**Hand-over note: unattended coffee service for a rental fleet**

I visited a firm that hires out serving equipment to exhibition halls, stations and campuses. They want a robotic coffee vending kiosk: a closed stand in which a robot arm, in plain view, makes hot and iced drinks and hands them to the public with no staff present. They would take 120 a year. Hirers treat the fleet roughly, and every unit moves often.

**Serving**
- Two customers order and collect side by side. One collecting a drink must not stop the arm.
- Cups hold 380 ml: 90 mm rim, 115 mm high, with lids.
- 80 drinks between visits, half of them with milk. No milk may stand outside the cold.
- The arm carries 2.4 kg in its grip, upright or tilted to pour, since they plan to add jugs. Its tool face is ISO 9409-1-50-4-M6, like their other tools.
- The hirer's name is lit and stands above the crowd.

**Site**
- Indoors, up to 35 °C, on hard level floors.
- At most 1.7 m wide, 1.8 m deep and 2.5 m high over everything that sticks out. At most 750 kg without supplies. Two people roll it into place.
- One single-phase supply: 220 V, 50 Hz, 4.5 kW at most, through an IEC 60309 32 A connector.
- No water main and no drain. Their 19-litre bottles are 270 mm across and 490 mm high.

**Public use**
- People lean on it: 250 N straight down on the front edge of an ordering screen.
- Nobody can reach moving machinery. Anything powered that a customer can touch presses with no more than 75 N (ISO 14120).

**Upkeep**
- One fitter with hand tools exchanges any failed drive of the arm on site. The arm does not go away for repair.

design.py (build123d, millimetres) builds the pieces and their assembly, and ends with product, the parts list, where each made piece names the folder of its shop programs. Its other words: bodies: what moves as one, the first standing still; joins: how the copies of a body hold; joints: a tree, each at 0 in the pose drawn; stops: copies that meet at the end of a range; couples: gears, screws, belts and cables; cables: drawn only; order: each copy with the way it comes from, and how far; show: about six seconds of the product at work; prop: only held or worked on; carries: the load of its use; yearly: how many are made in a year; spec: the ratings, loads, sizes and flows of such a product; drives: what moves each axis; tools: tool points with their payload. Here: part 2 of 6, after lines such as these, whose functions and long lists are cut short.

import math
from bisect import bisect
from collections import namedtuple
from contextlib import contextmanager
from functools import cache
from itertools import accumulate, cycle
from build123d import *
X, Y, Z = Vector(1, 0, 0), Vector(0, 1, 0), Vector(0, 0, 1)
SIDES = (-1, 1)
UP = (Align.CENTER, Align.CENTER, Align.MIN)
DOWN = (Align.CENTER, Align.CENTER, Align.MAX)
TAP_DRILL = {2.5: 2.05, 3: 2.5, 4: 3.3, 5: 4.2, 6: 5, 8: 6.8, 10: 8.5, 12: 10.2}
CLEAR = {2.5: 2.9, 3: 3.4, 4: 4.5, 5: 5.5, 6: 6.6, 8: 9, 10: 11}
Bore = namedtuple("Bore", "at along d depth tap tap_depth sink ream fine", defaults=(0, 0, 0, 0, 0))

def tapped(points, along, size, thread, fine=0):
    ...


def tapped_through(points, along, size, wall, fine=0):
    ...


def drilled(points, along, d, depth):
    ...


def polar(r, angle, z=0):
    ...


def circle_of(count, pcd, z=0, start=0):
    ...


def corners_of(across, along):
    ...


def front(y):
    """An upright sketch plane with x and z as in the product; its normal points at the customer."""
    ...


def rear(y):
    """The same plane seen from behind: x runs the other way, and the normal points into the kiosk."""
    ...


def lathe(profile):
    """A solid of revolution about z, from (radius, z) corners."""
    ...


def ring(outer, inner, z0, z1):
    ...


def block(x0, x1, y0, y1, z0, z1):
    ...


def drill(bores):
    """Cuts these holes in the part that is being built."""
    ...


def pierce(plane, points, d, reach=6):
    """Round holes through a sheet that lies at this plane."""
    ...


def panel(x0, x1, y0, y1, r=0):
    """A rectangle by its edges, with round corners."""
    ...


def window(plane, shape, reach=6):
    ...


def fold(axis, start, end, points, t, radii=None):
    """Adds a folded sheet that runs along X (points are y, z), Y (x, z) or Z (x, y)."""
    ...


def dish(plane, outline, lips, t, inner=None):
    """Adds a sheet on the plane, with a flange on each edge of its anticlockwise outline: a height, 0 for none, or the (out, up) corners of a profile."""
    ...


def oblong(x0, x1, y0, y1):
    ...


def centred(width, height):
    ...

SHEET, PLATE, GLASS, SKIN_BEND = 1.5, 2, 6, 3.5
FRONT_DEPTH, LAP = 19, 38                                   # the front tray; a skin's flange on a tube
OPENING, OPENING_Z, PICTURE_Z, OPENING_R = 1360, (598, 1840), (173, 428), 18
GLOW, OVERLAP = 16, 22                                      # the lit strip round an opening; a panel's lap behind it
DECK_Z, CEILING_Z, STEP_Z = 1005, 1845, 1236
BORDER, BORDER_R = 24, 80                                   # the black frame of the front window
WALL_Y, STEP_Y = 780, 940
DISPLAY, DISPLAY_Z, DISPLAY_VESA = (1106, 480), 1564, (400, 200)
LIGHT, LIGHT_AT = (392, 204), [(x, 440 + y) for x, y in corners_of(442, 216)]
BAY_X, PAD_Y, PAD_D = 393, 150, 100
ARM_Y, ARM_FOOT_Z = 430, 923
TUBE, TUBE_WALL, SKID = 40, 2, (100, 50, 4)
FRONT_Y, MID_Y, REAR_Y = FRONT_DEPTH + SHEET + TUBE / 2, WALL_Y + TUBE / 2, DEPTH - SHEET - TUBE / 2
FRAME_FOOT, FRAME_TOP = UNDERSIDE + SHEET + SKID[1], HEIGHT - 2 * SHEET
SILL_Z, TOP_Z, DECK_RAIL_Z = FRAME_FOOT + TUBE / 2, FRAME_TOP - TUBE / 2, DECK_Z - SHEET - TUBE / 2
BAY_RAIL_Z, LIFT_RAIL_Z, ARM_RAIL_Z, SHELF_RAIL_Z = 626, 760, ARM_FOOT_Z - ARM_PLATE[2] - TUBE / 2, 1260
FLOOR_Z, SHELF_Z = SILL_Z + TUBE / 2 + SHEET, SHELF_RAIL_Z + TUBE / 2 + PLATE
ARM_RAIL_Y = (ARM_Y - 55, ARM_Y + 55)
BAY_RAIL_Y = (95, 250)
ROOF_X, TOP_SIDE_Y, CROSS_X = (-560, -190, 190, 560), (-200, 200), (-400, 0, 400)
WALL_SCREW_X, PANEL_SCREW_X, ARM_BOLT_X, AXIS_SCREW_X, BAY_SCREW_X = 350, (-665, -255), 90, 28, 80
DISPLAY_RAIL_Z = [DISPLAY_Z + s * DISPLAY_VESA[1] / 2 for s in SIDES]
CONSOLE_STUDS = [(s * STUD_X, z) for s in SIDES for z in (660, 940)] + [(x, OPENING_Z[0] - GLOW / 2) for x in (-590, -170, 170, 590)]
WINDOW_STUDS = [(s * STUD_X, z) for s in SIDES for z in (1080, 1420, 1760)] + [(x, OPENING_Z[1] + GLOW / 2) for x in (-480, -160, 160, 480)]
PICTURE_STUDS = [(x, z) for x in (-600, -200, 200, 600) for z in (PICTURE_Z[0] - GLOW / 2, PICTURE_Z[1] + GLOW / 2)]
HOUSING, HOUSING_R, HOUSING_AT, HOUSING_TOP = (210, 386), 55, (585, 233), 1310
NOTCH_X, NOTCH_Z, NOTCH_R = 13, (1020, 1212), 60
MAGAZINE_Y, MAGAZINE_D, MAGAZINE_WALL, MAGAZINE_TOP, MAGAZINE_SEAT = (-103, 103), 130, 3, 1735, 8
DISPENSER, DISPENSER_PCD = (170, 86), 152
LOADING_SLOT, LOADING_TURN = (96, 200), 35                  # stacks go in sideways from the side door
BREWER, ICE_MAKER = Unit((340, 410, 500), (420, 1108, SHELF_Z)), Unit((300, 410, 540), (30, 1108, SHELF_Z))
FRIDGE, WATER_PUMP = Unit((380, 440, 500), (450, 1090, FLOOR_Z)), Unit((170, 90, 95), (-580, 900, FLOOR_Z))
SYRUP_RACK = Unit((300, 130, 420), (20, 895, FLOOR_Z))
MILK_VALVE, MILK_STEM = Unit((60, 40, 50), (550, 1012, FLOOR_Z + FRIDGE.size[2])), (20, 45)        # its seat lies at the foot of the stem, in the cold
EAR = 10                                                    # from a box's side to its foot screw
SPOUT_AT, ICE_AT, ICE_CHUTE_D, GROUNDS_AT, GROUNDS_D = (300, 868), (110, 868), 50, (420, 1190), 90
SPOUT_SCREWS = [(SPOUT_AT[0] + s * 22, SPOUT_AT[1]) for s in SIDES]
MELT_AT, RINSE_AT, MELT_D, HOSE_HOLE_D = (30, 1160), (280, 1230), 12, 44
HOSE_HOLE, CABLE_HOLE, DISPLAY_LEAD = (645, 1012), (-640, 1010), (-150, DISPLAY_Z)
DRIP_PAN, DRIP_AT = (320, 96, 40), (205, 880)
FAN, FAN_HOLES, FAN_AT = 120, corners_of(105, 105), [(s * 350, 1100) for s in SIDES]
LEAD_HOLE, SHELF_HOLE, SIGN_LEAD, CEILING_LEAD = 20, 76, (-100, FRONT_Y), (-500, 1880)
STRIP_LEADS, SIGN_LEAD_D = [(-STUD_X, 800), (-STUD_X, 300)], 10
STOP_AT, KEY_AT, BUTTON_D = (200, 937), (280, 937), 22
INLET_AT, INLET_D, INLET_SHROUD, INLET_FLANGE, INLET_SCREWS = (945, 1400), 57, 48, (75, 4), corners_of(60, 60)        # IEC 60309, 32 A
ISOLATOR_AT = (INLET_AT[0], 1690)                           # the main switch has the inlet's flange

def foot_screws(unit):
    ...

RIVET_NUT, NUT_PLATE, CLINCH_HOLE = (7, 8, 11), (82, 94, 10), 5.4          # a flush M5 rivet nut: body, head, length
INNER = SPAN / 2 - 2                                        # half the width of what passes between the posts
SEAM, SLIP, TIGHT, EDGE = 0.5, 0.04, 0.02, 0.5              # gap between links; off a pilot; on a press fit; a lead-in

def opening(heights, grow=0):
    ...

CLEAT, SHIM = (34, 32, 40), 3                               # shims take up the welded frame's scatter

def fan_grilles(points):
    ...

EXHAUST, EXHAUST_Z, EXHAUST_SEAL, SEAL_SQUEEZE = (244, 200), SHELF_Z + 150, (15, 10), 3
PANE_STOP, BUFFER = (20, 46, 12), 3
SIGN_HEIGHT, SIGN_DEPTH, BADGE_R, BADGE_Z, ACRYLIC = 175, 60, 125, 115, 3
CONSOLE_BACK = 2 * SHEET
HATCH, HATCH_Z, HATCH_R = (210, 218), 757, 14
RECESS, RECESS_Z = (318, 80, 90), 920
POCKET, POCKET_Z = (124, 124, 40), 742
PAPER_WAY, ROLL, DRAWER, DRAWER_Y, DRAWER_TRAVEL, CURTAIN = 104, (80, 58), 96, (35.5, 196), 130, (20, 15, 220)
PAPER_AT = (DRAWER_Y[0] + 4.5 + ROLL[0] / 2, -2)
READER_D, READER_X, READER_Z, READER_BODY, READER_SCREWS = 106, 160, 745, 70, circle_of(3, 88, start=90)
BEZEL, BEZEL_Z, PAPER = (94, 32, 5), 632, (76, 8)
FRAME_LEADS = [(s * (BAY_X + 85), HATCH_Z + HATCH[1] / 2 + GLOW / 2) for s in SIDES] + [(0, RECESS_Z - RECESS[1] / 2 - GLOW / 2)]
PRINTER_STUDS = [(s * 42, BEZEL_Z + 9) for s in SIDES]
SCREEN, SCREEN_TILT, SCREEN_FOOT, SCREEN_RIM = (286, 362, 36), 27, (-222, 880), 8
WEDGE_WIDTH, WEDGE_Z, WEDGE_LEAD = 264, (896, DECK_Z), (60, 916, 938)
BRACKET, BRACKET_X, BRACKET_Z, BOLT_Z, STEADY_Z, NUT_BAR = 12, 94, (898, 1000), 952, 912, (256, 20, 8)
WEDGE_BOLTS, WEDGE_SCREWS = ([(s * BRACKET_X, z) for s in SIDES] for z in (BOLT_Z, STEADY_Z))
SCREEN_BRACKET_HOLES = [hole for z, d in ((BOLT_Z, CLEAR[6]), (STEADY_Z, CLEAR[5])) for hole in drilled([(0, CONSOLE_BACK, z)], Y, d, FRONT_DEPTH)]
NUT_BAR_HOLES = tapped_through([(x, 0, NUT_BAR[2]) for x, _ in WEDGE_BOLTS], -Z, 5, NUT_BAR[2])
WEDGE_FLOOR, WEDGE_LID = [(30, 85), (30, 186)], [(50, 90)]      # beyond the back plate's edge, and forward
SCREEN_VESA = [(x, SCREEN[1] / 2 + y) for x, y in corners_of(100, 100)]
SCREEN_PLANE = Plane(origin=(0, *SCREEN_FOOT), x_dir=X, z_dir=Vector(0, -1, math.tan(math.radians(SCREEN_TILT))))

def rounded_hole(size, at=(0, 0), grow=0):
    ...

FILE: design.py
def make_console():
    half = OPENING / 2 + OVERLAP
    with BuildPart() as console:
        extrude(front(SHEET) * panel(-half, half, OPENING_Z[0] - OVERLAP, DECK_Z - 2 * SHEET - 2), amount=-SHEET)
        fold(X, -OPENING / 2, OPENING / 2, [(FRONT_DEPTH, DECK_Z), (SHEET, DECK_Z), (SHEET, DECK_Z - 10)], SHEET)
        for s in SIDES:
            window(front(0), rounded_hole(HATCH, (s * BAY_X, HATCH_Z)))
            window(front(0), panel(s * BAY_X - WEDGE_LEAD[0] / 2, s * BAY_X + WEDGE_LEAD[0] / 2, *WEDGE_LEAD[1:], 6))
            pierce(front(0), [(s * BAY_X + x, z) for x, z in WEDGE_SCREWS], CLEAR[5])
            pierce(front(0), [(s * BAY_X + x, z) for x, z in WEDGE_BOLTS], CLEAR[6])
            pierce(front(0), [(s * READER_X, READER_Z)], READER_BODY + 1)
            pierce(front(0), [(s * READER_X + p.X, READER_Z + p.Y) for p in READER_SCREWS], CLEAR[3])
        window(front(0), rounded_hole(RECESS, (0, RECESS_Z)))
        window(front(0), rounded_hole(POCKET, (0, POCKET_Z)))
        window(front(0), panel(-PAPER[0] / 2, PAPER[0] / 2, BEZEL_Z - PAPER[1], BEZEL_Z + PAPER[1] / 2, 2))
        pierce(front(0), CONSOLE_STUDS, CLEAR[4])
        pierce(front(0), PRINTER_STUDS, 4)
        pierce(front(0), FRAME_LEADS + STRIP_LEADS[:1], 5)
    return console.part


def niche(size):
    with BuildPart() as box:
        dish(front(size[2]), centred(size[0] + 2 * SHEET + 1, size[1] + 2 * SHEET + 1), [size[2]] * 4, SHEET)
    return box.part


def make_recess_box():
    return niche(RECESS)


def make_pocket_box():
    with BuildPart() as box:
        add(niche(POCKET))
        window(front(POCKET[2]), panel(-PAPER_WAY / 2, PAPER_WAY / 2, -PAPER_WAY / 2, PAPER_WAY / 2, 4), 2)
    return box.part


def make_pocket_lid():
    """The pocket's back is the front of the printer's drawer, which springs out when the operator's menu frees its latch."""
    with BuildPart() as lid:
        extrude(front(0) * rounded_hole(POCKET, grow=-1), amount=SHEET)
    return lid.part


def make_paper_roll():
    return ring(ROLL[0], 13, -ROLL[1] / 2, ROLL[1] / 2)


def make_light_curtain():                                   # one bar on each side of a hatch, just before the door
    with BuildPart() as bar:
        extrude(front(0) * panel(-CURTAIN[0] / 2, CURTAIN[0] / 2, -CURTAIN[2] / 2, CURTAIN[2] / 2, 2), amount=-CURTAIN[1])
    return bar.part


def outline_frame(size, inner, outer, t):
    with BuildPart() as frame:
        extrude(front(0) * rounded_hole(size, grow=outer), amount=t)
        window(front(0), rounded_hole(size, grow=inner))
    return frame.part


# The lit frames glow on both sides of a dark mask.
def make_hatch_light():
    return outline_frame(HATCH, 0, GLOW, ACRYLIC)


def make_hatch_mask():
    return outline_frame(HATCH, 3, GLOW - 3, SHEET)


def make_recess_light():
    return outline_frame(RECESS, 0, GLOW, ACRYLIC)


def make_recess_mask():
    return outline_frame(RECESS, 3, GLOW - 3, SHEET)


def lit_strip(heights):
    with BuildPart() as light:
        extrude(front(0) * opening(heights, GLOW), amount=3)
        window(front(0), opening(heights))
    return light.part


def make_window_strip():
    return lit_strip(OPENING_Z)


def make_picture_strip():
    return lit_strip(PICTURE_Z)


def make_window_frame():
    half = OPENING / 2
    with BuildPart() as frame:
        extrude(front(SHEET) * panel(-half - OVERLAP, half + OVERLAP, DECK_Z, OPENING_Z[1] + OVERLAP), amount=-SHEET)
        window(front(0), panel(BORDER - half, half - BORDER, DECK_Z + BORDER, OPENING_Z[1] - BORDER, BORDER_R))
        pierce(front(0), WINDOW_STUDS, CLEAR[4])
    return frame.part


def make_front_pane():
    with BuildPart() as pane:
        extrude(front(CONSOLE_BACK) * panel(-OPENING / 2, OPENING / 2, DECK_Z, OPENING_Z[1], 3), amount=-GLASS)
    return pane.part


BACKLIGHT = 6


def picture_layer(t):
    with BuildPart() as layer:
        extrude(front(0) * panel(-OPENING / 2 - OVERLAP, OPENING / 2 + OVERLAP, PICTURE_Z[0] - OVERLAP, PICTURE_Z[1] + OVERLAP, 6), amount=-t)
        pierce(front(0), STRIP_LEADS[1:], 5, t + 1)
        with BuildSketch(front(0)):                         # slots, since acrylic grows more than steel
            with Locations(*PICTURE_STUDS):
                SlotOverall(8, CLEAR[4])
        extrude(amount=-t, mode=Mode.SUBTRACT)
    return layer.part


def make_picture_panel():
    return picture_layer(ACRYLIC)


def make_backlight():
    return picture_layer(BACKLIGHT)


def make_screen_case():
    width, height, deep = SCREEN
    with BuildPart() as case:
        dish(Plane.XY.offset(-deep), oblong(-width / 2, width / 2, 0, height), [deep] * 4, SHEET)
        pierce(Plane.XY.offset(-deep), SCREEN_VESA, CLEAR[4])
        pierce(Plane.XY.offset(-deep), [(0, 70)], 30)
    return case.part


SCREEN_HOLES = tapped([(*p, SHEET - SCREEN[2]) for p in SCREEN_VESA], Z, 4, 8)      # VESA 100


def make_touch_screen():
    width, height, deep = SCREEN
    with BuildPart() as screen:
        add(block(SHEET + 0.5 - width / 2, width / 2 - SHEET - 0.5, SHEET + 0.5, height - SHEET - 0.5, SHEET + 2 - deep, 0))
        add(block(10 - width / 2, width / 2 - 10, 10, height - 10, SHEET - deep, 0))
        extrude(panel(SCREEN_RIM - width / 2, width / 2 - SCREEN_RIM, SCREEN_RIM, height - SCREEN_RIM, 2), amount=0.5)
        drill(SCREEN_HOLES)
    return screen.part


def make_screen_bezel():
    width, height, _ = SCREEN
    with BuildPart() as bezel:
        extrude(panel(-width / 2, width / 2, 0, height, 5), amount=SHEET)
        window(Plane.XY, panel(SCREEN_RIM - 0.3 - width / 2, width / 2 - SCREEN_RIM + 0.3, SCREEN_RIM - 0.3, height - SCREEN_RIM + 0.3, 2))
    return bezel.part


def make_screen_wedge():
    half, (low, high), bend = WEDGE_WIDTH / 2, WEDGE_Z, 2 * SHEET
    (drop, knee), (rise, reach) = WEDGE_FLOOR[0], WEDGE_LID[0]
    outline = [(-bend, low + bend), (-2 * bend, low - 3), (SHEET - knee, low - drop), (SCREEN_FOOT[0], low - drop), (SCREEN_FOOT[0], high + rise + 10),
               (SHEET - reach - 15, high + rise + 10), (-2 * bend, high + 4), (-bend, high - bend)]
    with BuildPart() as wedge:
        dish(front(SHEET), oblong(-half, half, low, high), [WEDGE_FLOOR, 2 * bend, WEDGE_LID, 2 * bend], SHEET)
        with BuildSketch(Plane.YZ.offset(-half), Plane.YZ.offset(half - SHEET)):
            Polygon(*outline, align=None)
        extrude(amount=SHEET, dir=X)
        split(bisect_by=SCREEN_PLANE.offset(-SCREEN[2]), keep=Keep.BOTTOM)
        window(front(0), panel(-WEDGE_LEAD[0] / 2, WEDGE_LEAD[0] / 2, *WEDGE_LEAD[1:], 6), 2)
        pierce(front(0), WEDGE_SCREWS, CLINCH_HOLE, 2)
        pierce(front(0), WEDGE_BOLTS, CLEAR[5], 2)
        pierce(front(0), [(x, low + 17) for x, _ in SCREEN_VESA[::2]], 10, 2)          # for the driver
    return wedge.part


def make_screen_bracket():
    with BuildPart() as bracket:
        extrude(Plane.YZ * panel(CONSOLE_BACK, FRONT_Y - TUBE / 2, *BRACKET_Z, 2), amount=BRACKET / 2, both=True)
        drill(SCREEN_BRACKET_HOLES)
    return bracket.part


def make_nut_bar():
    with BuildPart() as bar:
        with BuildSketch():
            RectangleRounded(*NUT_BAR[:2], 2)
        extrude(amount=NUT_BAR[2])
        drill(NUT_BAR_HOLES)
    return bar.part


READER_HOLES = tapped(READER_SCREWS, Z, 3, 4)


def reader(face):
    with BuildPart() as unit:
        Cylinder(READER_D / 2, 7, align=UP)
        chamfer(unit.edges().group_by(Axis.Z)[-1], 1)
        Cylinder(READER_BODY / 2, 45, align=DOWN)
        extrude(Plane.XY.offset(7) * face, amount=-1, mode=Mode.SUBTRACT)
        drill(READER_HOLES)
    return unit.part


SCAN_WINDOW = 54


def make_card_reader():
    return reader(panel(-12, 12, -12, 12, 3))


def make_code_reader():
    return reader(panel(-SCAN_WINDOW / 2, SCAN_WINDOW / 2, -SCAN_WINDOW / 2, SCAN_WINDOW / 2, 2))


def make_scan_window():
    with BuildPart() as pane:
        extrude(Plane.XY.offset(6) * panel(-SCAN_WINDOW / 2, SCAN_WINDOW / 2, -SCAN_WINDOW / 2, SCAN_WINDOW / 2, 2), amount=1)
        Hole(7)
    return pane.part


def make_receipt_bezel():
    with BuildPart() as bezel:
        with BuildSketch():
            RectangleRounded(*BEZEL[:2], 2)
            SlotArc(Edge.make_three_point_arc((PAPER[1] / 2 - PAPER[0] / 2, 1), (0, -3), (PAPER[0] / 2 - PAPER[1] / 2, 1)), PAPER[1], mode=Mode.SUBTRACT)
        extrude(amount=BEZEL[2])
    return bezel.part


def make_receipt_printer():                                 # the drawer's housing, and the chute down to the bezel
    middle, half, back = POCKET_Z - BEZEL_Z, DRAWER / 2 + 0.2, DRAWER_Y[1]
    with BuildPart() as printer:
        add([block(-55, 55, 0, 2, -30, 20), block(-34, 34, 2, 66, -45, 20), block(-34, 34, POCKET[2], 66, 20, middle - half - 7)])
        add(block(-55, 55, POCKET[2], back + 4, middle - half - 8, middle + half + 7))
        add([block(-half, half, 0, back, middle - half, middle + half), block(-half + 5, half - 5, 0, back, middle, middle + 2 * half)], mode=Mode.SUBTRACT)
        add([block(-11, 11, back - 6 - DRAWER_TRAVEL, back, middle - half - 5, middle), block(-30, 30, 0, 20, -3, -1)], mode=Mode.SUBTRACT)
        pierce(front(0), [(x, z - BEZEL_Z) for x, z in PRINTER_STUDS], CLEAR[4])
    return printer.part


def make_printer_drawer():                                  # the roll drops into its cradle, and the print head behind draws the paper in
    (near, back), half, (y, z) = DRAWER_Y, DRAWER / 2, PAPER_AT
    with BuildPart() as drawer:
        add([block(-half, half, near, back, -half, half), block(-10, 10, back - 6, back, -half - 4, -half)])
        add(block(-ROLL[1] / 2 - 1, ROLL[1] / 2 + 1, near + 3, y + ROLL[0] / 2 + 1.5, z - ROLL[0] / 2, half), mode=Mode.SUBTRACT)
        add(block(-half, half, near + 3, y + ROLL[0] / 2 + 1.5, z - 15, half), mode=Mode.SUBTRACT)
    return drawer.part


# ---------------------------------------------------------------- the arm's room
WALL_FOOT_Y = STEP_Y + TUBE / 2
WELL_D, COLLAR_D = 140, 170
HOUSING_SCREWS = [(s * HOUSING_AT[0], HOUSING_AT[1] + y) for s in SIDES for y in MAGAZINE_Y]
HOUSING_LEAD = (70, 0)
DISPLAY_BOLTS = [(s * DISPLAY_VESA[0] / 2, z) for s in SIDES for z in DISPLAY_RAIL_Z]
WALL_SCREWS = [(s * WALL_SCREW_X, z) for s in SIDES for z in DISPLAY_RAIL_Z]


def make_deck():
    with BuildPart() as deck:
        extrude(panel(-INNER, INNER, FRONT_Y - TUBE / 2, WALL_FOOT_Y + TUBE / 2, 3), amount=-SHEET)
        pierce(Plane.XY, [(s * BAY_X, PAD_Y) for s in SIDES], PAD_D + 4)
        pierce(Plane.XY, [(0, ARM_Y)], WELL_D)
        pierce(Plane.XY, [(x, y) for x in CROSS_X for y in (FRONT_Y, WALL_FOOT_Y)] + HOUSING_SCREWS, CLEAR[6])
        pierce(Plane.XY, [(s * (HOUSING_AT[0] + HOUSING_LEAD[0]), HOUSING_AT[1]) for s in SIDES], LEAD_HOLE)
        window(Plane.XY, rounded_hole(DRIP_PAN, DRIP_AT, 1))
    return deck.part


def make_inner_wall():
    face, low = WALL_Y - SHEET, STEP_Y - SHEET
    with BuildPart() as wall:
        fold(X, -INNER, INNER, [(face, CEILING_Z - 2), (face, STEP_Z), (low, STEP_Z), (low, DECK_Z), (WALL_FOOT_Y + 18, DECK_Z)], SHEET)
        pierce(front(WALL_Y), WALL_SCREWS + DISPLAY_BOLTS, CLEAR[6])
        pierce(front(WALL_Y), [DISPLAY_LEAD], LEAD_HOLE)
        pierce(Plane.XY.offset(STEP_Z), [ICE_AT], ICE_CHUTE_D + 4)
        pierce(Plane.XY.offset(STEP_Z), [SPOUT_AT], 30)
        pierce(Plane.XY.offset(DECK_Z), [(x, WALL_FOOT_Y) for x in CROSS_X], CLEAR[6])
    return wall.part


DISPLAY_HOLES = tapped([(x, 0, z - DISPLAY_Z) for x, z in DISPLAY_BOLTS], -Y, 6, 12)        # VESA 400 x 200


def make_display():
    with BuildPart() as display:
        extrude(front(0) * panel(-260, 260, -160, 160, 20), amount=8)
        extrude(front(-8) * panel(-DISPLAY[0] / 2, DISPLAY[0] / 2, -DISPLAY[1] / 2, DISPLAY[1] / 2, 3), amount=18)
        drill(DISPLAY_HOLES)
    return display.part


def make_ceiling():
    near, far, top = FRONT_Y + TUBE / 2, WALL_Y - SHIM, FRAME_TOP - 6 - CEILING_Z
    with BuildPart() as ceiling:
        fold(X, -INNER, INNER, [(near, top), (near, -SHEET), (far, -SHEET), (far, top)], SHEET)
        for x, y in LIGHT_AT:
            window(Plane.XY, panel(x - LIGHT[0] / 2, x + LIGHT[0] / 2, y - LIGHT[1] / 2, y + LIGHT[1] / 2, 3))
        for y in (near, far):
            pierce(front(y), [(x, TOP_Z - CEILING_Z) for x in CROSS_X], CLEAR[6])
            pierce(front(y), [(CEILING_LEAD[0], CEILING_LEAD[1] - CEILING_Z)], LEAD_HOLE)
    return ceiling.part


def make_shim():
    return ring(15, 5.3, 0, SHIM)


def make_ceiling_light():
    with BuildPart() as light:
        with BuildSketch():
            RectangleRounded(LIGHT[0] + 20, LIGHT[1] + 10, 4)
        extrude(amount=10)
        with BuildSketch():
            RectangleRounded(LIGHT[0] - 1, LIGHT[1] - 1, 3)
        extrude(amount=-SHEET - 1)
    return light.part


# A housing's origin lies on the deck; its notch opens toward -x.
HOUSING_HEIGHT = HOUSING_TOP - DECK_Z
DISPENSER_SCREWS = circle_of(4, DISPENSER_PCD, start=45)
DISPENSER_HOLES = tapped(DISPENSER_SCREWS, -Z, 4, 8)


def make_housing_skin():
    x, y = HOUSING[0] / 2, HOUSING[1] / 2
    with BuildPart() as skin:
        fold(Z, SHEET, HOUSING_HEIGHT - SHEET, [(x, 0.25), (x, y), (-x, y), (-x, -y), (x, -y), (x, -0.25)], SHEET, [HOUSING_R] * 4)
        window(front(0), panel(-2 * x, NOTCH_X, NOTCH_Z[0] - DECK_Z, NOTCH_Z[1] - DECK_Z, NOTCH_R), y + 1)
        window(front(0), panel(-2 * x, NOTCH_X - NOTCH_R - 1, 0, NOTCH_R), y + 1)
    return skin.part


def make_housing_base():
    with BuildPart() as base:
        with BuildSketch():
            RectangleRounded(*HOUSING, HOUSING_R)
        extrude(amount=SHEET)
        pierce(Plane.XY, [(0, y) for y in MAGAZINE_Y], CLEAR[6])
        pierce(Plane.XY, [HOUSING_LEAD], LEAD_HOLE)
    return base.part


def make_housing_top():
    with BuildPart() as top:
        with BuildSketch():
            RectangleRounded(*HOUSING, HOUSING_R)
        extrude(amount=-SHEET)
        pierce(Plane.XY, [(0, y) for y in MAGAZINE_Y], MAGAZINE_D + 1)
        pierce(Plane.XY, [(p.X, p.Y + y) for y in MAGAZINE_Y for p in DISPENSER_SCREWS], CLEAR[4])
    return top.part


def dispenser(throat):
    (d, high), seat = DISPENSER, MAGAZINE_D / 2 + 0.05
    with BuildPart() as unit:
        add(lathe([(seat, 0), (d / 2, 0), (d / 2, -high), (throat / 2, -high), (throat / 2, -40), (seat - 5, -MAGAZINE_SEAT), (seat, -MAGAZINE_SEAT)]))
        drill(DISPENSER_HOLES)
    return unit.part


def make_cup_dispenser():
    return dispenser(92)


def make_lid_dispenser():
    return dispenser(95)


MAGAZINE_LENGTH, SLOT_R = MAGAZINE_TOP - HOUSING_TOP + SHEET + MAGAZINE_SEAT, 10


def make_magazine_tube():
    width, deep = LOADING_SLOT
    with BuildPart() as tube:
        add(ring(MAGAZINE_D, MAGAZINE_D - 2 * MAGAZINE_WALL, 0, MAGAZINE_LENGTH))
        extrude(Plane.YZ * panel(-width / 2, width / 2, MAGAZINE_LENGTH - deep, MAGAZINE_LENGTH + 2 * SLOT_R, SLOT_R), amount=MAGAZINE_D, mode=Mode.SUBTRACT)
    return tube.part


def make_drip_pan():
    with BuildPart() as pan:
        extrude(rounded_hole(DRIP_PAN, grow=8), amount=1)
        extrude(rounded_hole(DRIP_PAN), amount=-DRIP_PAN[2])
        add(ring(12, 0, -DRIP_PAN[2] - 20, 0))
        extrude(Plane.XY.offset(1) * rounded_hole(DRIP_PAN, grow=-4), amount=-DRIP_PAN[2], mode=Mode.SUBTRACT)
        extrude(Plane.XY.offset(1) * rounded_hole(DRIP_PAN, grow=-1), amount=-SHEET, mode=Mode.SUBTRACT)
        Hole(4.5)
    return pan.part


def make_drip_grille():
    with BuildPart() as grille:
        with BuildSketch():
            add(rounded_hole(DRIP_PAN, grow=-1.5))
            with Locations((-14, 0)):
                with GridLocations(14, 0, 19, 1):
                    SlotOverall(DRIP_PAN[1] - 26, 7, rotation=90, mode=Mode.SUBTRACT)
            with Locations((DRIP_PAN[0] / 2 - 26, 0)):      # a finger lifts it out
                Circle(24 / 2, mode=Mode.SUBTRACT)
        extrude(amount=SHEET)
    return grille.part


# The hoses of coffee and three syrups hang in four guide tubes under the wall's step
SPOUT_BLOCK, SPOUT_TUBE, SPOUT_TUBES, SPOUT_DROP = (56, 12), (8, 1, 95), circle_of(4, 16, start=45), 56
SPOUT_BLOCK_PROFILE = [(0, 0), (SPOUT_BLOCK[0] / 2, 0), (SPOUT_BLOCK[0] / 2, SPOUT_BLOCK[1] - 1), (SPOUT_BLOCK[0] / 2 - 1, SPOUT_BLOCK[1]), (0, SPOUT_BLOCK[1])]
SPOUT_BLOCK_HOLES = (drilled([p + Z * SPOUT_BLOCK[1] for p in SPOUT_TUBES], -Z, SPOUT_TUBE[0] + 0.1, SPOUT_BLOCK[1] + 1)
                     + drilled([(x - SPOUT_AT[0], 0, SPOUT_BLOCK[1]) for x, _ in SPOUT_SCREWS], -Z, CLEAR[4], SPOUT_BLOCK[1] + 1))


def turned(profile, holes):
    with BuildPart() as piece:
        add(lathe(profile))
        drill(holes)
    return piece.part


def make_spout_block():
    return turned(SPOUT_BLOCK_PROFILE, SPOUT_BLOCK_HOLES)


def make_spout_tube():
    return ring(SPOUT_TUBE[0], SPOUT_TUBE[0] - 2 * SPOUT_TUBE[1], 0, SPOUT_TUBE[2])


CUP = (90, 60, 115)                                         # 380 ml: rim, foot, height


def make_cup():
    rim, foot, high = CUP
    return lathe([(0, 5), (foot / 2 - 0.5, 5), (foot / 2 - 1, 0), (foot / 2, 0), (rim / 2 - 2.5, high - 3), (rim / 2, high - 3), (rim / 2, high), (rim / 2 - 3, high), (foot / 2 - 0.2, 5.6), (0, 5.6)])


# ---------------------------------------------------------------- cup lifts and pickup doors
# A linear axis: x across, the web's back on y = 0, z = 0 at the slider's highest place.
LIFT_TRAVEL, DOOR_TRAVEL, LEAD = 335, 230, 8
AXIS_WIDTH, AXIS_REACH, AXIS_NOSE = 72, 54, 39              # the motor's flange, and the shorter one that the slider's load rises past
NOSE_CORNER = 16                                            # cut off, so that the shutter swings past
RAIL, CARRIAGE, SLIDER = (12, 8), (27, 13, 45), (40, 26, 30)            # MGN12 rail and MGN12H carriage
RAIL_PITCH, RAIL_SEAT = 25, 4.5
CARRIAGE_Y = -PLATE - CARRIAGE[1]
SCREW_Y, SLIDER_FRONT = CARRIAGE_Y - SLIDER[1] / 2, CARRIAGE_Y - SLIDER[1]
AXIS_END = CARRIAGE[2] / 2 + BUFFER + PLATE
CARRIAGE_SCREWS, STEPPER_SCREWS = corners_of(20, 20), corners_of(31, 31)        # NEMA 17
NUT_SCREWS, LOAD_SCREWS, NUT_FLANGE = [(0, s * 8) for s in SIDES], [(s * 14, 0) for s in SIDES], 3.5
SWITCH_SIDE, SWITCH_END = 17, SLIDER[2] / 2 - 2             # the slider covers a switch in the last 2 mm of its stroke
SWITCH_D, SWITCH_FINE = 5, 0.5                              # the barrel of an inductive switch, M5 x 0.5
LIFT_MOTOR_LENGTH, DOOR_MOTOR_LENGTH = 98, 70
LIFT_AT = (ARM_RAIL_Y[0] - TUBE / 2, DECK_Z - 8 - AXIS_END)
DOOR_AT = (BAY_RAIL_Y[0] - TUBE / 2, BAY_RAIL_Z + TUBE / 2 - 2 - AXIS_END)
LIFT_MOUNTS, DOOR_MOUNTS = [z - LIFT_AT[1] for z in (LIFT_RAIL_Z, ARM_RAIL_Z)], [BAY_RAIL_Z - DOOR_AT[1]]


def rail_holes(travel):
    count = travel // RAIL_PITCH + 2
    return [RAIL_PITCH * ((count - 1) / 2 - k) - travel / 2 for k in range(count)]


def rail_screws(travel):
    return rail_holes(travel)[2::4]


LIFT_SWITCHES, DOOR_SWITCHES = [(SWITCH_SIDE, z) for z in (SWITCH_END, -LIFT_TRAVEL - SWITCH_END)], [(SWITCH_SIDE, -DOOR_TRAVEL - SWITCH_END)]
LIFT_FRAME_HOLES, DOOR_FRAME_HOLES = (tapped_through([(x, -PLATE, z) for x, z in switches], Y, SWITCH_D, PLATE, SWITCH_FINE) for switches in (LIFT_SWITCHES, DOOR_SWITCHES))


def axis_frame(travel, mounts, holes):
    top, low = AXIS_END, -travel - AXIS_END
    with BuildPart() as frame:
        fold(X, -AXIS_WIDTH / 2, AXIS_WIDTH / 2, [(-AXIS_REACH, low), (0, low), (0, top), (-AXIS_NOSE, top)], PLATE)
        pierce(Plane.XY.offset(top), [(0, SCREW_Y)], 9)
        with BuildSketch(Plane.XY.offset(top)):
            with Locations(*[(s * AXIS_WIDTH / 2, -AXIS_NOSE) for s in SIDES]):
                RegularPolygon(NOSE_CORNER, 4)
        extrude(amount=-PLATE, mode=Mode.SUBTRACT)
        pierce(Plane.XY.offset(low), [(0, SCREW_Y)], 22.5)
        pierce(Plane.XY.offset(low), [(x, SCREW_Y + y) for x, y in STEPPER_SCREWS], CLEAR[3])
        pierce(front(0), [(s * AXIS_SCREW_X, z) for s in SIDES for z in mounts], CLEAR[5])
        pierce(front(0), [(0, z) for z in rail_screws(travel)], CLEAR[3])
        drill(holes)
    return frame.part


def make_lift_frame():
    return axis_frame(LIFT_TRAVEL, LIFT_MOUNTS, LIFT_FRAME_HOLES)


def make_door_frame():
    return axis_frame(DOOR_TRAVEL, DOOR_MOUNTS, DOOR_FRAME_HOLES)


def rail_section(play=0):
    with BuildSketch(mode=Mode.PRIVATE) as shape:
        add(panel(-RAIL[0] / 2 - play, RAIL[0] / 2 + play, -PLATE - RAIL[1] - play, -PLATE))
        with Locations(*[(s * (RAIL[0] / 2 + play), -PLATE - 5.5) for s in SIDES]):
            Circle(1.2, mode=Mode.SUBTRACT)
    return shape.sketch


def guide_rail(travel):
    with BuildPart() as guide:
        extrude(Plane.XY.offset(CARRIAGE[2] / 2) * rail_section(), amount=-travel - CARRIAGE[2])
        with Locations(front(-PLATE - RAIL[1])):
            with Locations(*[(0, z) for z in rail_holes(travel)]):
                CounterBoreHole(3.5 / 2, 3, RAIL_SEAT)
    return guide.part


def make_lift_rail():
    return guide_rail(LIFT_TRAVEL)


def make_door_rail():
    return guide_rail(DOOR_TRAVEL)


CARRIAGE_HOLES = tapped([(x, CARRIAGE_Y, z) for x, z in CARRIAGE_SCREWS], Y, 3, 3.5)


def make_carriage():
    with BuildPart() as carriage:
        add(block(-CARRIAGE[0] / 2, CARRIAGE[0] / 2, CARRIAGE_Y, -PLATE - 3, -CARRIAGE[2] / 2, CARRIAGE[2] / 2))
        window(Plane.XY, rail_section(0.03), CARRIAGE[2])
        drill(CARRIAGE_HOLES)
    return carriage.part


SLIDER_SEAT = 9                                             # the depth of the counterbores
SLIDER_HOLES = (drilled([(x, SLIDER_FRONT, z) for x, z in CARRIAGE_SCREWS], Y, CLEAR[3], SLIDER[1] + 1)
                + tapped([(x, SLIDER_FRONT, z) for x, z in LOAD_SCREWS], Y, 4, 12)
                + drilled([(0, SCREW_Y, -SLIDER[2] / 2)], Z, 10.3, SLIDER[2] + 1)
                + tapped([(x, SCREW_Y + y, -SLIDER[2] / 2) for x, y in NUT_SCREWS], Z, 3, 6))


def make_slider():
    with BuildPart() as slider:
        with Locations((0, SCREW_Y, 0)):
            Box(*SLIDER)
        drill(SLIDER_HOLES)
        pierce(front(SLIDER_FRONT), CARRIAGE_SCREWS, 6, SLIDER_SEAT)
    return slider.part


STEPPER_HOLES = tapped(STEPPER_SCREWS, -Z, 3, 5)


def make_stepper(length):
    with BuildPart() as motor:
        Box(42, 42, length, align=DOWN)
        chamfer(motor.edges().filter_by(Axis.Z), 4)
        Cylinder(11, 2, align=UP)
        add([ring(25, 0, -40.05, -7.95), ring(8.06, 0, -8, 2)], mode=Mode.SUBTRACT)
        drill(STEPPER_HOLES)
    return motor.part


def lead_screw(travel):
    top = travel + 2 * AXIS_END + 1
    return lathe([(0, -40), (12, -40), (12, -8), (4, -8), (4, top - 1), (3, top), (0, top)])


def make_lift_screw():
    return lead_screw(LIFT_TRAVEL)


def make_door_screw():
    return lead_screw(DOOR_TRAVEL)


def make_lead_nut():
    return turned([(4.03, -NUT_FLANGE), (11, -NUT_FLANGE), (11, 0), (5.1, 0), (5.1, 11), (4.03, 11)], drilled(NUT_SCREWS, -Z, CLEAR[3], NUT_FLANGE))


def make_buffer():
    return lathe([(0, 0), (5, 0), (4.2, -BUFFER), (0, -BUFFER)])


SWITCH_TIP, SWITCH_TAIL = CARRIAGE[1] + PLATE - 1, 12


def make_home_switch():
    return ring(SWITCH_D, 0, -SWITCH_TAIL, SWITCH_TIP)


LIFT_ARM, PAD_HEIGHT, PAD_SCREWS = (56, 4), 12, [(0, s * 15) for s in SIDES]
PAD_Z = DECK_Z - 8
PAD_PROFILE = [(0, 0), (PAD_D / 2, 0), (PAD_D / 2, PAD_HEIGHT - 3), (PAD_D / 2 - 3, PAD_HEIGHT), (0, PAD_HEIGHT)]
CUP_PAD_HOLES = tapped(PAD_SCREWS, Z, 4, 7.5)


def make_lift_arm():
    top, pad = PAD_Z - LIFT_AT[1], PAD_Y - LIFT_AT[0]
    with BuildPart() as arm:
        fold(X, -LIFT_ARM[0] / 2, LIFT_ARM[0] / 2, [(SLIDER_FRONT, -12), (SLIDER_FRONT, top), (pad - 30, top)], LIFT_ARM[1])
        pierce(front(SLIDER_FRONT), LOAD_SCREWS, CLEAR[4])
        pierce(Plane.XY.offset(top), [(x, pad + y) for x, y in PAD_SCREWS], CLEAR[4])
    return arm.part


def make_cup_pad():
    return turned(PAD_PROFILE, CUP_PAD_HOLES)


# A bay: x from its middle, y and z as in the product
BAY_HALF, BAY_Y, BAY_Z = 110, (32, 272), (BAY_RAIL_Z + TUBE / 2, 958)
BAY_MIDDLE, BAY_LIP = sum(BAY_Z) / 2, (BAY_Y[0], 10)        # the floor is a pan that holds 440 ml while it drains
BAY_DRAIN, BAY_DRAIN_Y, BAY_WASHER, SCREEN_LEAD_Y = (12, 1, 20), 145, 1, 79
DOOR, DOOR_Y, DOOR_Z, SOFT_EDGE = (232, 4, 236), BAY_Y[0] - 8, 640, 13
GUIDE, GUIDE_X, GUIDE_Z, GUIDE_GROOVE = (26, 11), 110, (460, 940), (7, 4.6)
GUIDE_SCREW_X, GUIDE_SCREW_Z = GUIDE_X + 17, [BAY_MIDDLE + s * 120 for s in SIDES]
SENSOR_Y, SENSOR_DROP, SENSOR_D = PAD_Y, 90, 12
BAY_SCREWS = [(s * BAY_SCREW_X, y) for s in SIDES for y in BAY_RAIL_Y]
DOOR_STAND = DOOR_AT[0] + SLIDER_FRONT - DOOR_Y - DOOR[1]


def make_bay_floor():
    with BuildPart() as floor:
        fold(X, -BAY_HALF, BAY_HALF, [(BAY_LIP[0], BAY_Z[0] + BAY_LIP[1]), (BAY_LIP[0], BAY_Z[0]), (BAY_Y[1], BAY_Z[0]), (BAY_Y[1], BAY_Z[1])], SHEET)
        window(front(BAY_Y[1]), panel(-LIFT_ARM[0] / 2 - 4, LIFT_ARM[0] / 2 + 4, BAY_Z[0] + BAY_LIP[1] + 1, BAY_Z[1] + 10, 2))
        pierce(Plane.XY.offset(BAY_Z[0]), [(0, BAY_DRAIN_Y)], BAY_DRAIN[0] - 2 * BAY_DRAIN[1])
        pierce(Plane.XY.offset(BAY_Z[0]), BAY_SCREWS, CLEAR[6])
    return floor.part


def make_bay_drain():
    return ring(BAY_DRAIN[0], BAY_DRAIN[0] - 2 * BAY_DRAIN[1], -BAY_DRAIN[2], 0)


def make_bay_washer():
    return ring(10, 5.1, 0, BAY_WASHER)


def make_bay_side():
    half = (BAY_Z[1] - BAY_Z[0]) / 2
    with BuildPart() as side:
        fold(Z, -half, half, [(BAY_HALF, BAY_Y[1]), (BAY_HALF, BAY_Y[0]), (GUIDE_X + GUIDE[0] + 2, BAY_Y[0])], SHEET)
        pierce(front(BAY_Y[0]), [(GUIDE_SCREW_X, z - BAY_MIDDLE) for z in GUIDE_SCREW_Z], CLEAR[4])
        pierce(Plane.YZ.offset(BAY_HALF), [(SENSOR_Y, s * SENSOR_DROP) for s in SIDES], SENSOR_D + 0.5)
    return side.part


def make_cup_sensor():
    return lathe([(0, -2 * SHEET), (8, -2 * SHEET), (8, -SHEET), (SENSOR_D / 2, -SHEET), (SENSOR_D / 2, 22), (0, 22)])


# A guide's origin lies on the flange of the bay, halfway along it; its groove opens toward -x.
GROOVE_Y = DOOR_Y + DOOR[1] / 2 - BAY_Y[0]
GUIDE_SECTION = [(0, 0), (0, GROOVE_Y + GUIDE_GROOVE[1] / 2), (GUIDE_GROOVE[0], GROOVE_Y + GUIDE_GROOVE[1] / 2), (GUIDE_GROOVE[0], GROOVE_Y - GUIDE_GROOVE[1] / 2),
                 (0, GROOVE_Y - GUIDE_GROOVE[1] / 2), (0, -GUIDE[1]), (GUIDE[0], -GUIDE[1]), (GUIDE[0], 0)]
GUIDE_LENGTH, GUIDE_MIDDLE = GUIDE_Z[1] - GUIDE_Z[0], sum(GUIDE_Z) / 2
SHUT_Z = DOOR_Z + DOOR[2] - 4                               # a switch in each guide sees the door's edge only when it is shut
DOOR_GUIDE_HOLES = (tapped_through([(GUIDE_SCREW_X - GUIDE_X, 0, s * (z - GUIDE_MIDDLE)) for s in SIDES for z in GUIDE_SCREW_Z], -Y, 4, GUIDE[1])
                    + tapped_through([(GUIDE[0], GROOVE_Y, s * (SHUT_Z - GUIDE_MIDDLE)) for s in SIDES], -X, SWITCH_D, GUIDE[0] - GUIDE_GROOVE[0], SWITCH_FINE))


def make_door_guide():
    with BuildPart() as guide:
        with BuildSketch():
            Polygon(*GUIDE_SECTION, align=None)
        extrude(amount=GUIDE_LENGTH / 2, both=True)
        drill(DOOR_GUIDE_HOLES)
    return guide.part


def make_pickup_door():
    tail = DOOR_AT[1] - DOOR_Z
    with BuildPart() as door:
        with BuildSketch(front(0)):
            add(panel(-DOOR[0] / 2, DOOR[0] / 2, 0, DOOR[2], 4))
            add(panel(-28, 28, tail - 14, 10, 6))
            with Locations(*[(x, tail) for x, _ in LOAD_SCREWS]):
                Circle(CLEAR[4] / 2, mode=Mode.SUBTRACT)
        extrude(amount=-DOOR[1])
    return door.part


def make_door_spacer():
    return ring(8, 4.3, 0, DOOR_STAND)


def make_door_edge():
    """A hollow rubber profile on the door's closing edge."""
    with BuildPart() as edge:
        with BuildSketch(Plane.YZ) as profile:
            Rectangle(DOOR[1], SOFT_EDGE, align=(Align.CENTER, Align.MIN))
            fillet(profile.vertices().group_by(Axis.Y)[-1], 1.8)
            with Locations((0, SOFT_EDGE / 2 + 0.5)):
                SlotOverall(SOFT_EDGE - 3, DOOR[1] - 2, rotation=90, mode=Mode.SUBTRACT)
        extrude(amount=GUIDE_X - 1, both=True)
    return edge.part


# A wiper lies on each face of a door over its whole stroke. The inner one sheds into the bay's pan, the outer one into a gutter under the hatch, which has a drain of its own.
GUTTER, GUTTER_WALL, GUTTER_DEEP, GUTTER_SHIFT = (286, 16, 20), 2, 12, 15
GUTTER_Y, GUTTER_Z, GUTTER_DRAIN = CONSOLE_BACK + GUTTER[1] / 2, HATCH_Z - HATCH[1] / 2 - 3, GUTTER[0] / 2 - 10
ELBOW_THREAD, ELBOW_DROP, ELBOW_TAIL, ELBOW_BORE = (10, 1, 7), 30, 26, 7             # M10 x 1, 7 long
GUTTER_HOLES = tapped_through([(GUTTER_DRAIN, 0, -GUTTER[2])], Z, ELBOW_THREAD[0], GUTTER[2] - GUTTER_DEEP, ELBOW_THREAD[1])
HATCH_HEAD_Z = DOOR_Z + DOOR[2] + SOFT_EDGE + 2

def make_gutter():
    length, width, high = GUTTER
    with BuildPart() as gutter:
        Box(length, width, high, align=DOWN)
        with BuildSketch():
            SlotOverall(length - 2 * GUTTER_WALL, width - 2 * GUTTER_WALL)
        extrude(amount=-GUTTER_DEEP, mode=Mode.SUBTRACT)
        drill(GUTTER_HOLES)
    return gutter.part


def make_drain_elbow():
    (d, _, length), tail = ELBOW_THREAD, rear(0).shift_origin((0, 0, -ELBOW_DROP))
    with BuildPart() as elbow:
        Box(12, 12, ELBOW_DROP + 6, align=DOWN)
        add([ring(d, 0, 0, length), tail * ring(d, 0, 0, ELBOW_TAIL)])
        add([ring(ELBOW_BORE + 0.5, 0, -ELBOW_DROP - 4, length), tail * ring(ELBOW_BORE, 0, 0, ELBOW_TAIL)], mode=Mode.SUBTRACT)
    return elbow.part


def wiper(gap):
    """Its lip reaches along y, 0.2 into the door."""
    with BuildPart() as lip:
        with BuildSketch(Plane.YZ):
            Polygon((0, -6), (1.5, -6), (1.5, -1.2), (gap + 0.2, 0.2), (gap + 0.2, 1), (0, 0), align=None)
        extrude(amount=GUIDE_X - 0.2, both=True)
    return lip.part


def make_outer_wiper():
    return wiper(DOOR_Y - CONSOLE_BACK - GUTTER[1])


def make_inner_wiper():
    return wiper(BAY_Y[0] - DOOR_Y - DOOR[1])


def make_hatch_head():
    """The door's soft edge closes under this flat strip, so it passes no edge that could shear, and no finger can hook over it."""
    with BuildPart() as head:
        extrude(panel(3 - GUIDE_X, GUIDE_X - 3, CONSOLE_BACK, BAY_Y[0], 1), amount=SHEET)
    return head.part


# A shutter swings under the deck's hole before the door opens. It turns on a worm gearmotor that hangs under the bay's roof, and its tail covers a safety switch.
SHUTTER_REACH, SHUTTER_R, SHUTTER_EYE, SHUTTER_TAIL, SHUTTER_SHEET, SHUTTER_SWING = 135, 62, 20, (62, 16), 4, 90
SHUTTER_GAP = 4                                             # under the deck; the shaft ends at a clearance hole in the blade, so the hub can be set 3 up or down on its flat
SHUTTER_Z = DECK_Z - SHEET - SHUTTER_GAP - SHUTTER_SHEET / 2
SHUTTER_SHAFT, SHAFT_FLAT, HUB, HUB_FLANGE, HUB_SCREWS = 8, 3.5, (16, 14), (32, 2.5), circle_of(4, 24, start=45)
SHUTTER_MOTOR_SCREWS, SHUTTER_SWITCH_AT, SHUTTER_SWITCH = [(x, y + 5) for x, y in corners_of(24, 38)], (-6, -53), 58
SHUTTER_HOLES = tapped_through([p - Z * SHUTTER_SHEET / 2 for p in HUB_SCREWS], Z, 3, SHUTTER_SHEET)
SHUTTER_MOTOR_HOLES = tapped(SHUTTER_MOTOR_SCREWS, -Z, 4, 8)
SET_SCREW_AT = Vector(0, HUB[0] / 2, 5 - HUB[1])
SHUTTER_HUB_HOLES = [Bore(SET_SCREW_AT, -Y, TAP_DRILL[4], 5.5, 4, 5)]


def make_bay_roof():
    with BuildPart() as roof:
        extrude(panel(-SHUTTER_REACH - 30, BAY_HALF + SHEET, FRONT_Y + TUBE / 2 + 2, BAY_Y[1], 2), amount=SHEET / 2, both=True)
        pierce(Plane.XY, [(0, PAD_Y)], PAD_D + 10)
        pierce(Plane.XY, [(0, SCREEN_LEAD_Y)], LEAD_HOLE)
        window(Plane.XY, panel(-LIFT_ARM[0] / 2 - 4, LIFT_ARM[0] / 2 + 4, PAD_Y, BAY_Y[1] + 10))
        pivot = Plane.XY.shift_origin((-SHUTTER_REACH, PAD_Y, 0))
        pierce(pivot, [(0, 0)], SHUTTER_SHAFT + 2)
        pierce(pivot, SHUTTER_MOTOR_SCREWS, CLEAR[4])
        pierce(pivot, [SHUTTER_SWITCH_AT], SENSOR_D + 0.5)
    return roof.part


def make_shutter():
    lean = math.degrees(math.asin((SHUTTER_R - SHUTTER_EYE) / SHUTTER_REACH))
    eye, blade = polar(SHUTTER_EYE, -lean), Y * SHUTTER_REACH + polar(SHUTTER_R, -lean)
    with BuildPart() as shutter:
        with BuildSketch():
            with BuildLine():
                Line(eye, blade)
                ThreePointArc(blade, (0, SHUTTER_REACH + SHUTTER_R), (-blade.X, blade.Y))
                Line((-blade.X, blade.Y), (-eye.X, eye.Y))
                ThreePointArc((-eye.X, eye.Y), (0, -SHUTTER_EYE), eye)
            make_face()
            add(panel(0, SHUTTER_TAIL[0], -SHUTTER_TAIL[1] / 2, SHUTTER_TAIL[1] / 2, 3))
            Circle(CLEAR[SHUTTER_SHAFT] / 2, mode=Mode.SUBTRACT)
        extrude(amount=SHUTTER_SHEET / 2, both=True)
        drill(SHUTTER_HOLES)
    return shutter.part


def make_shutter_motor():
    with BuildPart() as motor:
        extrude(panel(-18, 18, -21, 33, 4), amount=-28)
        add(rear(33).shift_origin((0, 33, -14)) * ring(26, 0, 0, 55))
        add([ring(22, 0, -18.05, -7.95), ring(SHUTTER_SHAFT + 0.06, 0, -8, 0)], mode=Mode.SUBTRACT)
        drill(SHUTTER_MOTOR_HOLES)
    return motor.part


def make_shutter_shaft():
    r, top = SHUTTER_SHAFT / 2, SHUTTER_Z - SHUTTER_SHEET / 2 - BAY_Z[1]
    with BuildPart() as shaft:
        add(lathe([(0, -18), (10, -18), (10, -8), (r, -8), (r, top - EDGE), (r - EDGE, top), (0, top)]))
        add(block(-r, r, SHAFT_FLAT, r, top - 20, top), mode=Mode.SUBTRACT)
    return shaft.part


def make_shutter_hub():
    r = (SHUTTER_SHAFT + SLIP) / 2
    return turned([(r, 0), (HUB_FLANGE[0] / 2, 0), (HUB_FLANGE[0] / 2, -HUB_FLANGE[1]), (HUB[0] / 2, -HUB_FLANGE[1]), (HUB[0] / 2, -HUB[1]), (r, -HUB[1])],
                  drilled(HUB_SCREWS, -Z, CLEAR[3], HUB_FLANGE[1]) + SHUTTER_HUB_HOLES)


def make_shutter_switch():
    return ring(SENSOR_D, 0, -SHUTTER_SWITCH, 0)


# ---------------------------------------------------------------- appliances, plumbing and switchgear
def appliance(unit):
    """Adds the case of a bought unit, with a foot flange on each side."""
    (width, depth, high), (x, y, _) = unit
    extrude(panel(-width / 2, width / 2, -depth / 2, depth / 2, min(width, depth) / 16), amount=high)
    extrude(panel(-width / 2 - 2 * EAR, width / 2 + 2 * EAR, -depth * 0.4, depth * 0.4, 3), amount=PLATE)
    pierce(Plane.XY, [(px - x, py - y) for px, py in foot_screws(unit)], CLEAR[4])


def from_foot(unit, point):
    return (point[0] - unit.at[0], point[1] - unit.at[1])


MELT_DROP = 25


def make_brewer():
    width, depth, high = BREWER.size
    with BuildPart() as brewer:
        appliance(BREWER._replace(size=(width, depth, high - 130)))
        with Locations((60, 60, high - 130)):               # the bean hopper
            Cone(55, 95, 130, align=UP)
        with Locations(from_foot(BREWER, GROUNDS_AT)):
            Cylinder(GROUNDS_D / 2, 50, align=DOWN)
        with Locations(from_foot(BREWER, RINSE_AT)):        # the rinse water's drain
            add(ring(MELT_D, MELT_D - 3, -MELT_DROP, 0))
        extrude(front(depth / 2) * panel(-120, 120, 200, 340, 8), amount=4, mode=Mode.SUBTRACT)
    return brewer.part


def make_ice_maker():
    x, y = from_foot(ICE_MAKER, ICE_AT)
    with BuildPart() as maker:
        appliance(ICE_MAKER)
        add(block(x - 35, x + 35, y - 32, 0, 90, 200))
        with Locations((x, y, 0)):
            add(ring(ICE_CHUTE_D, ICE_CHUTE_D - 4, -SPOUT_DROP, 90))
        with Locations(from_foot(ICE_MAKER, MELT_AT)):      # the melt water's drain
            add(ring(MELT_D, MELT_D - 3, -MELT_DROP, 0))
        with BuildSketch(front(ICE_MAKER.size[1] / 2)):
            with Locations((0, EXHAUST_Z - SHELF_Z)):
                with GridLocations(0, 20, 1, 8):
                    Rectangle(220, 8)
        extrude(amount=5, mode=Mode.SUBTRACT)
    return maker.part


FRIDGE_HOLES = tapped([(*from_foot(FRIDGE, p), FRIDGE.size[2]) for p in foot_screws(MILK_VALVE)], -Z, 4, 8)


def make_fridge():
    width, depth, high = FRIDGE.size
    with BuildPart() as fridge:
        appliance(FRIDGE)
        extrude(front(depth / 2) * panel(30 - width / 2, width / 2 - 30, 100, high - 20, 10), amount=-14)
        pierce(Plane.XY.offset(high), [from_foot(FRIDGE, MILK_VALVE.at)], MILK_STEM[0] + 0.5, MILK_STEM[1] + 1)
        drill(FRIDGE_HOLES)
    return fridge.part


def make_milk_valve():
    with BuildPart() as valve:
        appliance(MILK_VALVE)
        Cylinder(MILK_STEM[0] / 2, MILK_STEM[1], align=DOWN)
    return valve.part


def make_water_pump():
    with BuildPart() as pump:
        appliance(WATER_PUMP)
        fillet(pump.edges().group_by(Axis.Z)[-1], 5)
    return pump.part


BUTTON_BODY, BUTTON_NUT, INLET_BODY = 45, (27, 5), 42


def panel_switch(head):
    return lathe([(0, -BUTTON_BODY), (BUTTON_D / 2, -BUTTON_BODY), (BUTTON_D / 2, 0), *head])


def make_stop_button():
    return panel_switch([(22, 0), (22, 3), (14, 4), (14, 14), (20, 16), (20, 24), (14, 29), (0, 30)])


def make_key_switch():
    with BuildPart() as switch:
        add(panel_switch([(15, 0), (14, 5), (9, 5), (9, 9), (0, 9)]))
        add(block(-1, 1, -4, 4, 5, 9), mode=Mode.SUBTRACT)
    return switch.part


def make_button_nut():
    with BuildPart() as nut:
        hexagon(*BUTTON_NUT)
        Hole(BUTTON_D / 2)
    return nut.part


def flanged_body():
    side, thick = INLET_FLANGE
    with BuildPart() as body:
        extrude(panel(-side / 2, side / 2, -side / 2, side / 2, 6), amount=thick)
        Cylinder(INLET_D / 2, INLET_BODY, align=DOWN)
        pierce(Plane.XY, INLET_SCREWS, CLEAR[4])
    return body.part


def make_mains_inlet():
    thick = INLET_FLANGE[1]
    with BuildPart() as inlet:
        add([flanged_body(), ring(INLET_D, INLET_D - 6, thick, thick + INLET_SHROUD)])
        with Locations(*circle_of(3, 25, thick, -90)):
            Cylinder(3, INLET_SHROUD - 4, align=UP)
    return inlet.part


def make_isolator():
    thick = INLET_FLANGE[1]
    with BuildPart() as switch:
        add([flanged_body(), ring(INLET_D, 0, thick, thick + 12)])
        extrude(Plane.XY.offset(thick + 12) * panel(-6, 6, -25, 25, 5), amount=18)
    return switch.part


def vessel(d, high, neck):
    shoulder = high - (d - neck) / 2 - 20 * (neck < d)
    if neck == d:
        return lathe([(0, 0), (d / 2 - 15, 0), (d / 2, high), (d / 2 - 2, high), (d / 2 - 17, 2), (0, 2)])
    return lathe([(0, 0), (d / 2, 0), (d / 2, shoulder), (neck / 2, high - 20), (neck / 2, high), (neck / 2 - 1.5, high), (neck / 2 - 1.5, high - 21), (d / 2 - 1.5, shoulder - 1), (d / 2 - 1.5, 2), (0, 2)])


WATER_AT, BUCKET_AT, BUCKET, LEAK_AT = [(-530, 1160), (-245, 1160)], (62, 1160), (320, 290), (-130, 1000)
BUCKET_PORTS = [(MELT_AT[0] - BUCKET_AT[0], 0), (30, 0), (85, 40), (-40, -80), (70, -70), (-85, -50), (110, -30)]       # melt water, drip pan, brewer, both bays, both gutters
FLOAT_AT = (0, 90)
SYRUP_X, SYRUP_PUMP_Z, SYRUP_PUMP_SCREWS = (-95, 0, 95), 370, [(s * 24, 0) for s in SIDES]
SYRUP_PUMP_HOLES = tapped(SYRUP_PUMP_SCREWS, Z, 3, 8)


def make_water_bottle():
    return vessel(270, 490, 55)


def make_waste_bucket():
    return vessel(*BUCKET, BUCKET[0])


def make_bucket_lid():
    r = BUCKET[0] / 2
    with BuildPart() as lid:
        add(lathe([(0, 0), (r + 0.5, 0), (r + 0.5, -10), (r + 2.5, -10), (r + 2.5, PLATE), (0, PLATE)]))
        pierce(Plane.XY, BUCKET_PORTS, 18)
        pierce(Plane.XY, [FLOAT_AT], SENSOR_D + 0.5)
    return lid.part


def make_float_switch():
    return lathe([(0, 14), (SENSOR_D / 2, 14), (SENSOR_D / 2, 0), (10, 0), (10, -4), (4, -4), (4, -40), (13, -40), (13, -62), (4, -62), (4, -70), (0, -70)])


def make_leak_sensor():
    return lathe([(0, 0), (20, 0), (20, 10), (16, 14), (0, 14)])


def make_grounds_bin():
    return vessel(220, 440, 220)


def make_syrup_bottle():
    return vessel(75, 290, 30)


def make_syrup_rack():
    width, depth, high = SYRUP_RACK.size
    with BuildPart() as rack:
        fold(X, -width / 2 - 2 * EAR, width / 2 + 2 * EAR, [(-depth / 2, high), (-depth / 2, 0), (depth / 2, 0), (depth / 2, 50)], SHEET)
        pierce(Plane.XY, [from_foot(SYRUP_RACK, p) for p in foot_screws(SYRUP_RACK)], CLEAR[4])
        pierce(front(-depth / 2), [(x, SYRUP_PUMP_Z) for x in SYRUP_X], 30)
        pierce(front(-depth / 2), [(x + dx, SYRUP_PUMP_Z) for x in SYRUP_X for dx, _ in SYRUP_PUMP_SCREWS], CLEAR[3])
    return rack.part


def make_syrup_pump():
    with BuildPart() as pump:
        extrude(panel(-29, 29, -20, 20, 12), amount=24)
        Cylinder(14, 42, align=DOWN)
        drill(SYRUP_PUMP_HOLES)
    return pump.part


FAN_DEPTH = 25


def make_fan():
    with BuildPart() as fan:
        with BuildSketch():
            RectangleRounded(FAN, FAN, 6)
            Circle(FAN / 2 - 2, mode=Mode.SUBTRACT)
            Circle(22)
            with PolarLocations(40, 4):
                Rectangle(38, 5)
        extrude(amount=-FAN_DEPTH)
        pierce(Plane.XY, FAN_HOLES, CLEAR[4], FAN_DEPTH)
    return fan.part


# The electrical panel as seen from the rear doors: x runs toward the product's -x, y up, z out of the plate.
# It stands on four bosses in a closed box, whose cover needs a tool. A filter fan low in the cover draws air from the rear door's louvres past the supplies.
BOX, BOX_BOSS, BOX_POST, BOX_LEAD = (500, 600, 250), 8, 14, (-300, CABLE_HOLE[1])
PANEL, PANEL_AT = (450, 570), (sum(PANEL_SCREW_X) / 2, MID_Y + TUBE / 2 + BOX_BOSS, 1600)
BOX_FRONT, BOX_Z = BOX[2] - BOX_BOSS, [PANEL_AT[2] + s * BOX[1] / 2 for s in SIDES]
BOX_SCREWS = corners_of(BOX[0] - BOX_POST, BOX[1] - BOX_POST)
BOX_FAN, BOX_VENTS = (0, -200), [(s * 110, 220) for s in SIDES]
BOX_FAN_SCREWS = [(BOX_FAN[0] + x, BOX_FAN[1] + y) for x, y in FAN_HOLES]
BOX_HOLES = tapped([(*p, BOX_FRONT) for p in BOX_SCREWS], -Z, 4, 12)
PANEL_PLANE = Plane(origin=PANEL_AT, x_dir=-X, z_dir=Y)
PANEL_SCREWS = [(PANEL_AT[0] - x, z - PANEL_AT[2]) for x in PANEL_SCREW_X for z in DISPLAY_RAIL_Z]
DIN_ROWS, DIN_LENGTH, DIN_SCREW_X, DIN = (190, -36), 420, 170, (35, 27, 7.5, 1)        # EN 60715 top-hat rail
IO_BOARD, IO_BOARD_AT, IO_BOARD_HOLES, IO_STAND, BOARD = (140, 90), (0, -225), corners_of(130, 80), 8, 1.6
# The IO board's plugs: two rows, and one at each end
IO_INPUTS = ["waste level", "leak sensor", "water empty", "fridge alarm"] + ["cup sensor"] * 4
IO_ROWS = (IO_INPUTS + ["dispenser"] * 4 + ["syrup pump"] * 3, ["bus"] + ["fan"] * 2 + ["bay lamp"] * 4 + ["frame light"] * 3 + ["strip"] * 3 + ["water pump"])
IO_PLUGS = [("supply", 61, 0), ("milk valve", -61, 0)] + [(kind, 8 * (k - 7), s * 38) for s, row in zip(SIDES, IO_ROWS) for k, kind in enumerate(row)]
DIN_SCREWS = [(s * DIN_SCREW_X, y) for s in SIDES for y in DIN_ROWS]
# name: row, middle, and width, height, depth
SWITCHGEAR = {"Residual current device": (0, [152], (36, 86, 68)), "Breaker": (0, [123, 104, 85, 66], (18, 86, 68)),
              "Terminal block": (0, [25], (60, 60, 45)), "Contactor": (0, [-30, -77], (45, 80, 85)), "Safety relay": (0, [-136], (68, 100, 110)), "Shunt regulator": (0, [-186], (26, 90, 90)),
              "Arm supply": (1, [145], (110, 125, 150)), "Control supply": (1, [50], (63, 125, 114)), "Computer": (1, [-20], (60, 150, 125)),
              "Arm fuse": (1, [-62], (18, 70, 60)), "Router": (1, [-95], (40, 110, 90)), "Fuse module": (1, [-132], (24, 110, 90))}


def make_control_box():
    (width, high, _), face = BOX, PANEL_PLANE.to_local_coords
    with BuildPart() as box:
        extrude(Plane.XY.offset(-BOX_BOSS) * panel(-width / 2, width / 2, -high / 2, high / 2, 4), amount=BOX[2])
        add(block(PLATE - width / 2, width / 2 - PLATE, PLATE - high / 2, high / 2 - PLATE, PLATE - BOX_BOSS, BOX_FRONT), mode=Mode.SUBTRACT)
        with Locations(*[(*p, BOX_FRONT) for p in BOX_SCREWS]):
            Box(BOX_POST - PLATE, BOX_POST - PLATE, 25, align=DOWN)
        with Locations(*PANEL_SCREWS):
            Cylinder(8, BOX_BOSS, align=DOWN)
        pierce(Plane.XY, PANEL_SCREWS, CLEAR[6], BOX_BOSS)
        for (x, y), z in zip((CABLE_HOLE, BOX_LEAD), BOX_Z):
            pierce(Plane(origin=face(Vector(x, y, z)), z_dir=Y), [(0, 0)], SHELF_HOLE)
        for point in (INLET_AT, ISOLATOR_AT):
            pierce(Plane(origin=face(Vector(PANEL_AT[0] - width / 2, *point)), z_dir=X), [(0, 0)], INLET_D + 3)
        drill(BOX_HOLES)
    return box.part


def make_control_cover():
    with BuildPart() as cover:
        with BuildSketch():
            RectangleRounded(*BOX[:2], 4)
        extrude(amount=PLATE)
        pierce(Plane.XY, BOX_SCREWS + BOX_FAN_SCREWS, CLEAR[4])
        window(Plane.XY, fan_grilles([BOX_FAN, *BOX_VENTS]))
    return cover.part


def make_electrical_panel():
    with BuildPart() as plate:
        with BuildSketch():
            RectangleRounded(*PANEL, 6)
        extrude(amount=PLATE)
        pierce(Plane.XY, PANEL_SCREWS, CLEAR[6])
        pierce(Plane.XY, [(IO_BOARD_AT[0] + x, IO_BOARD_AT[1] + y) for x, y in IO_BOARD_HOLES], 4.2)
        pierce(Plane.XY, DIN_SCREWS, CLINCH_HOLE)
    return plate.part
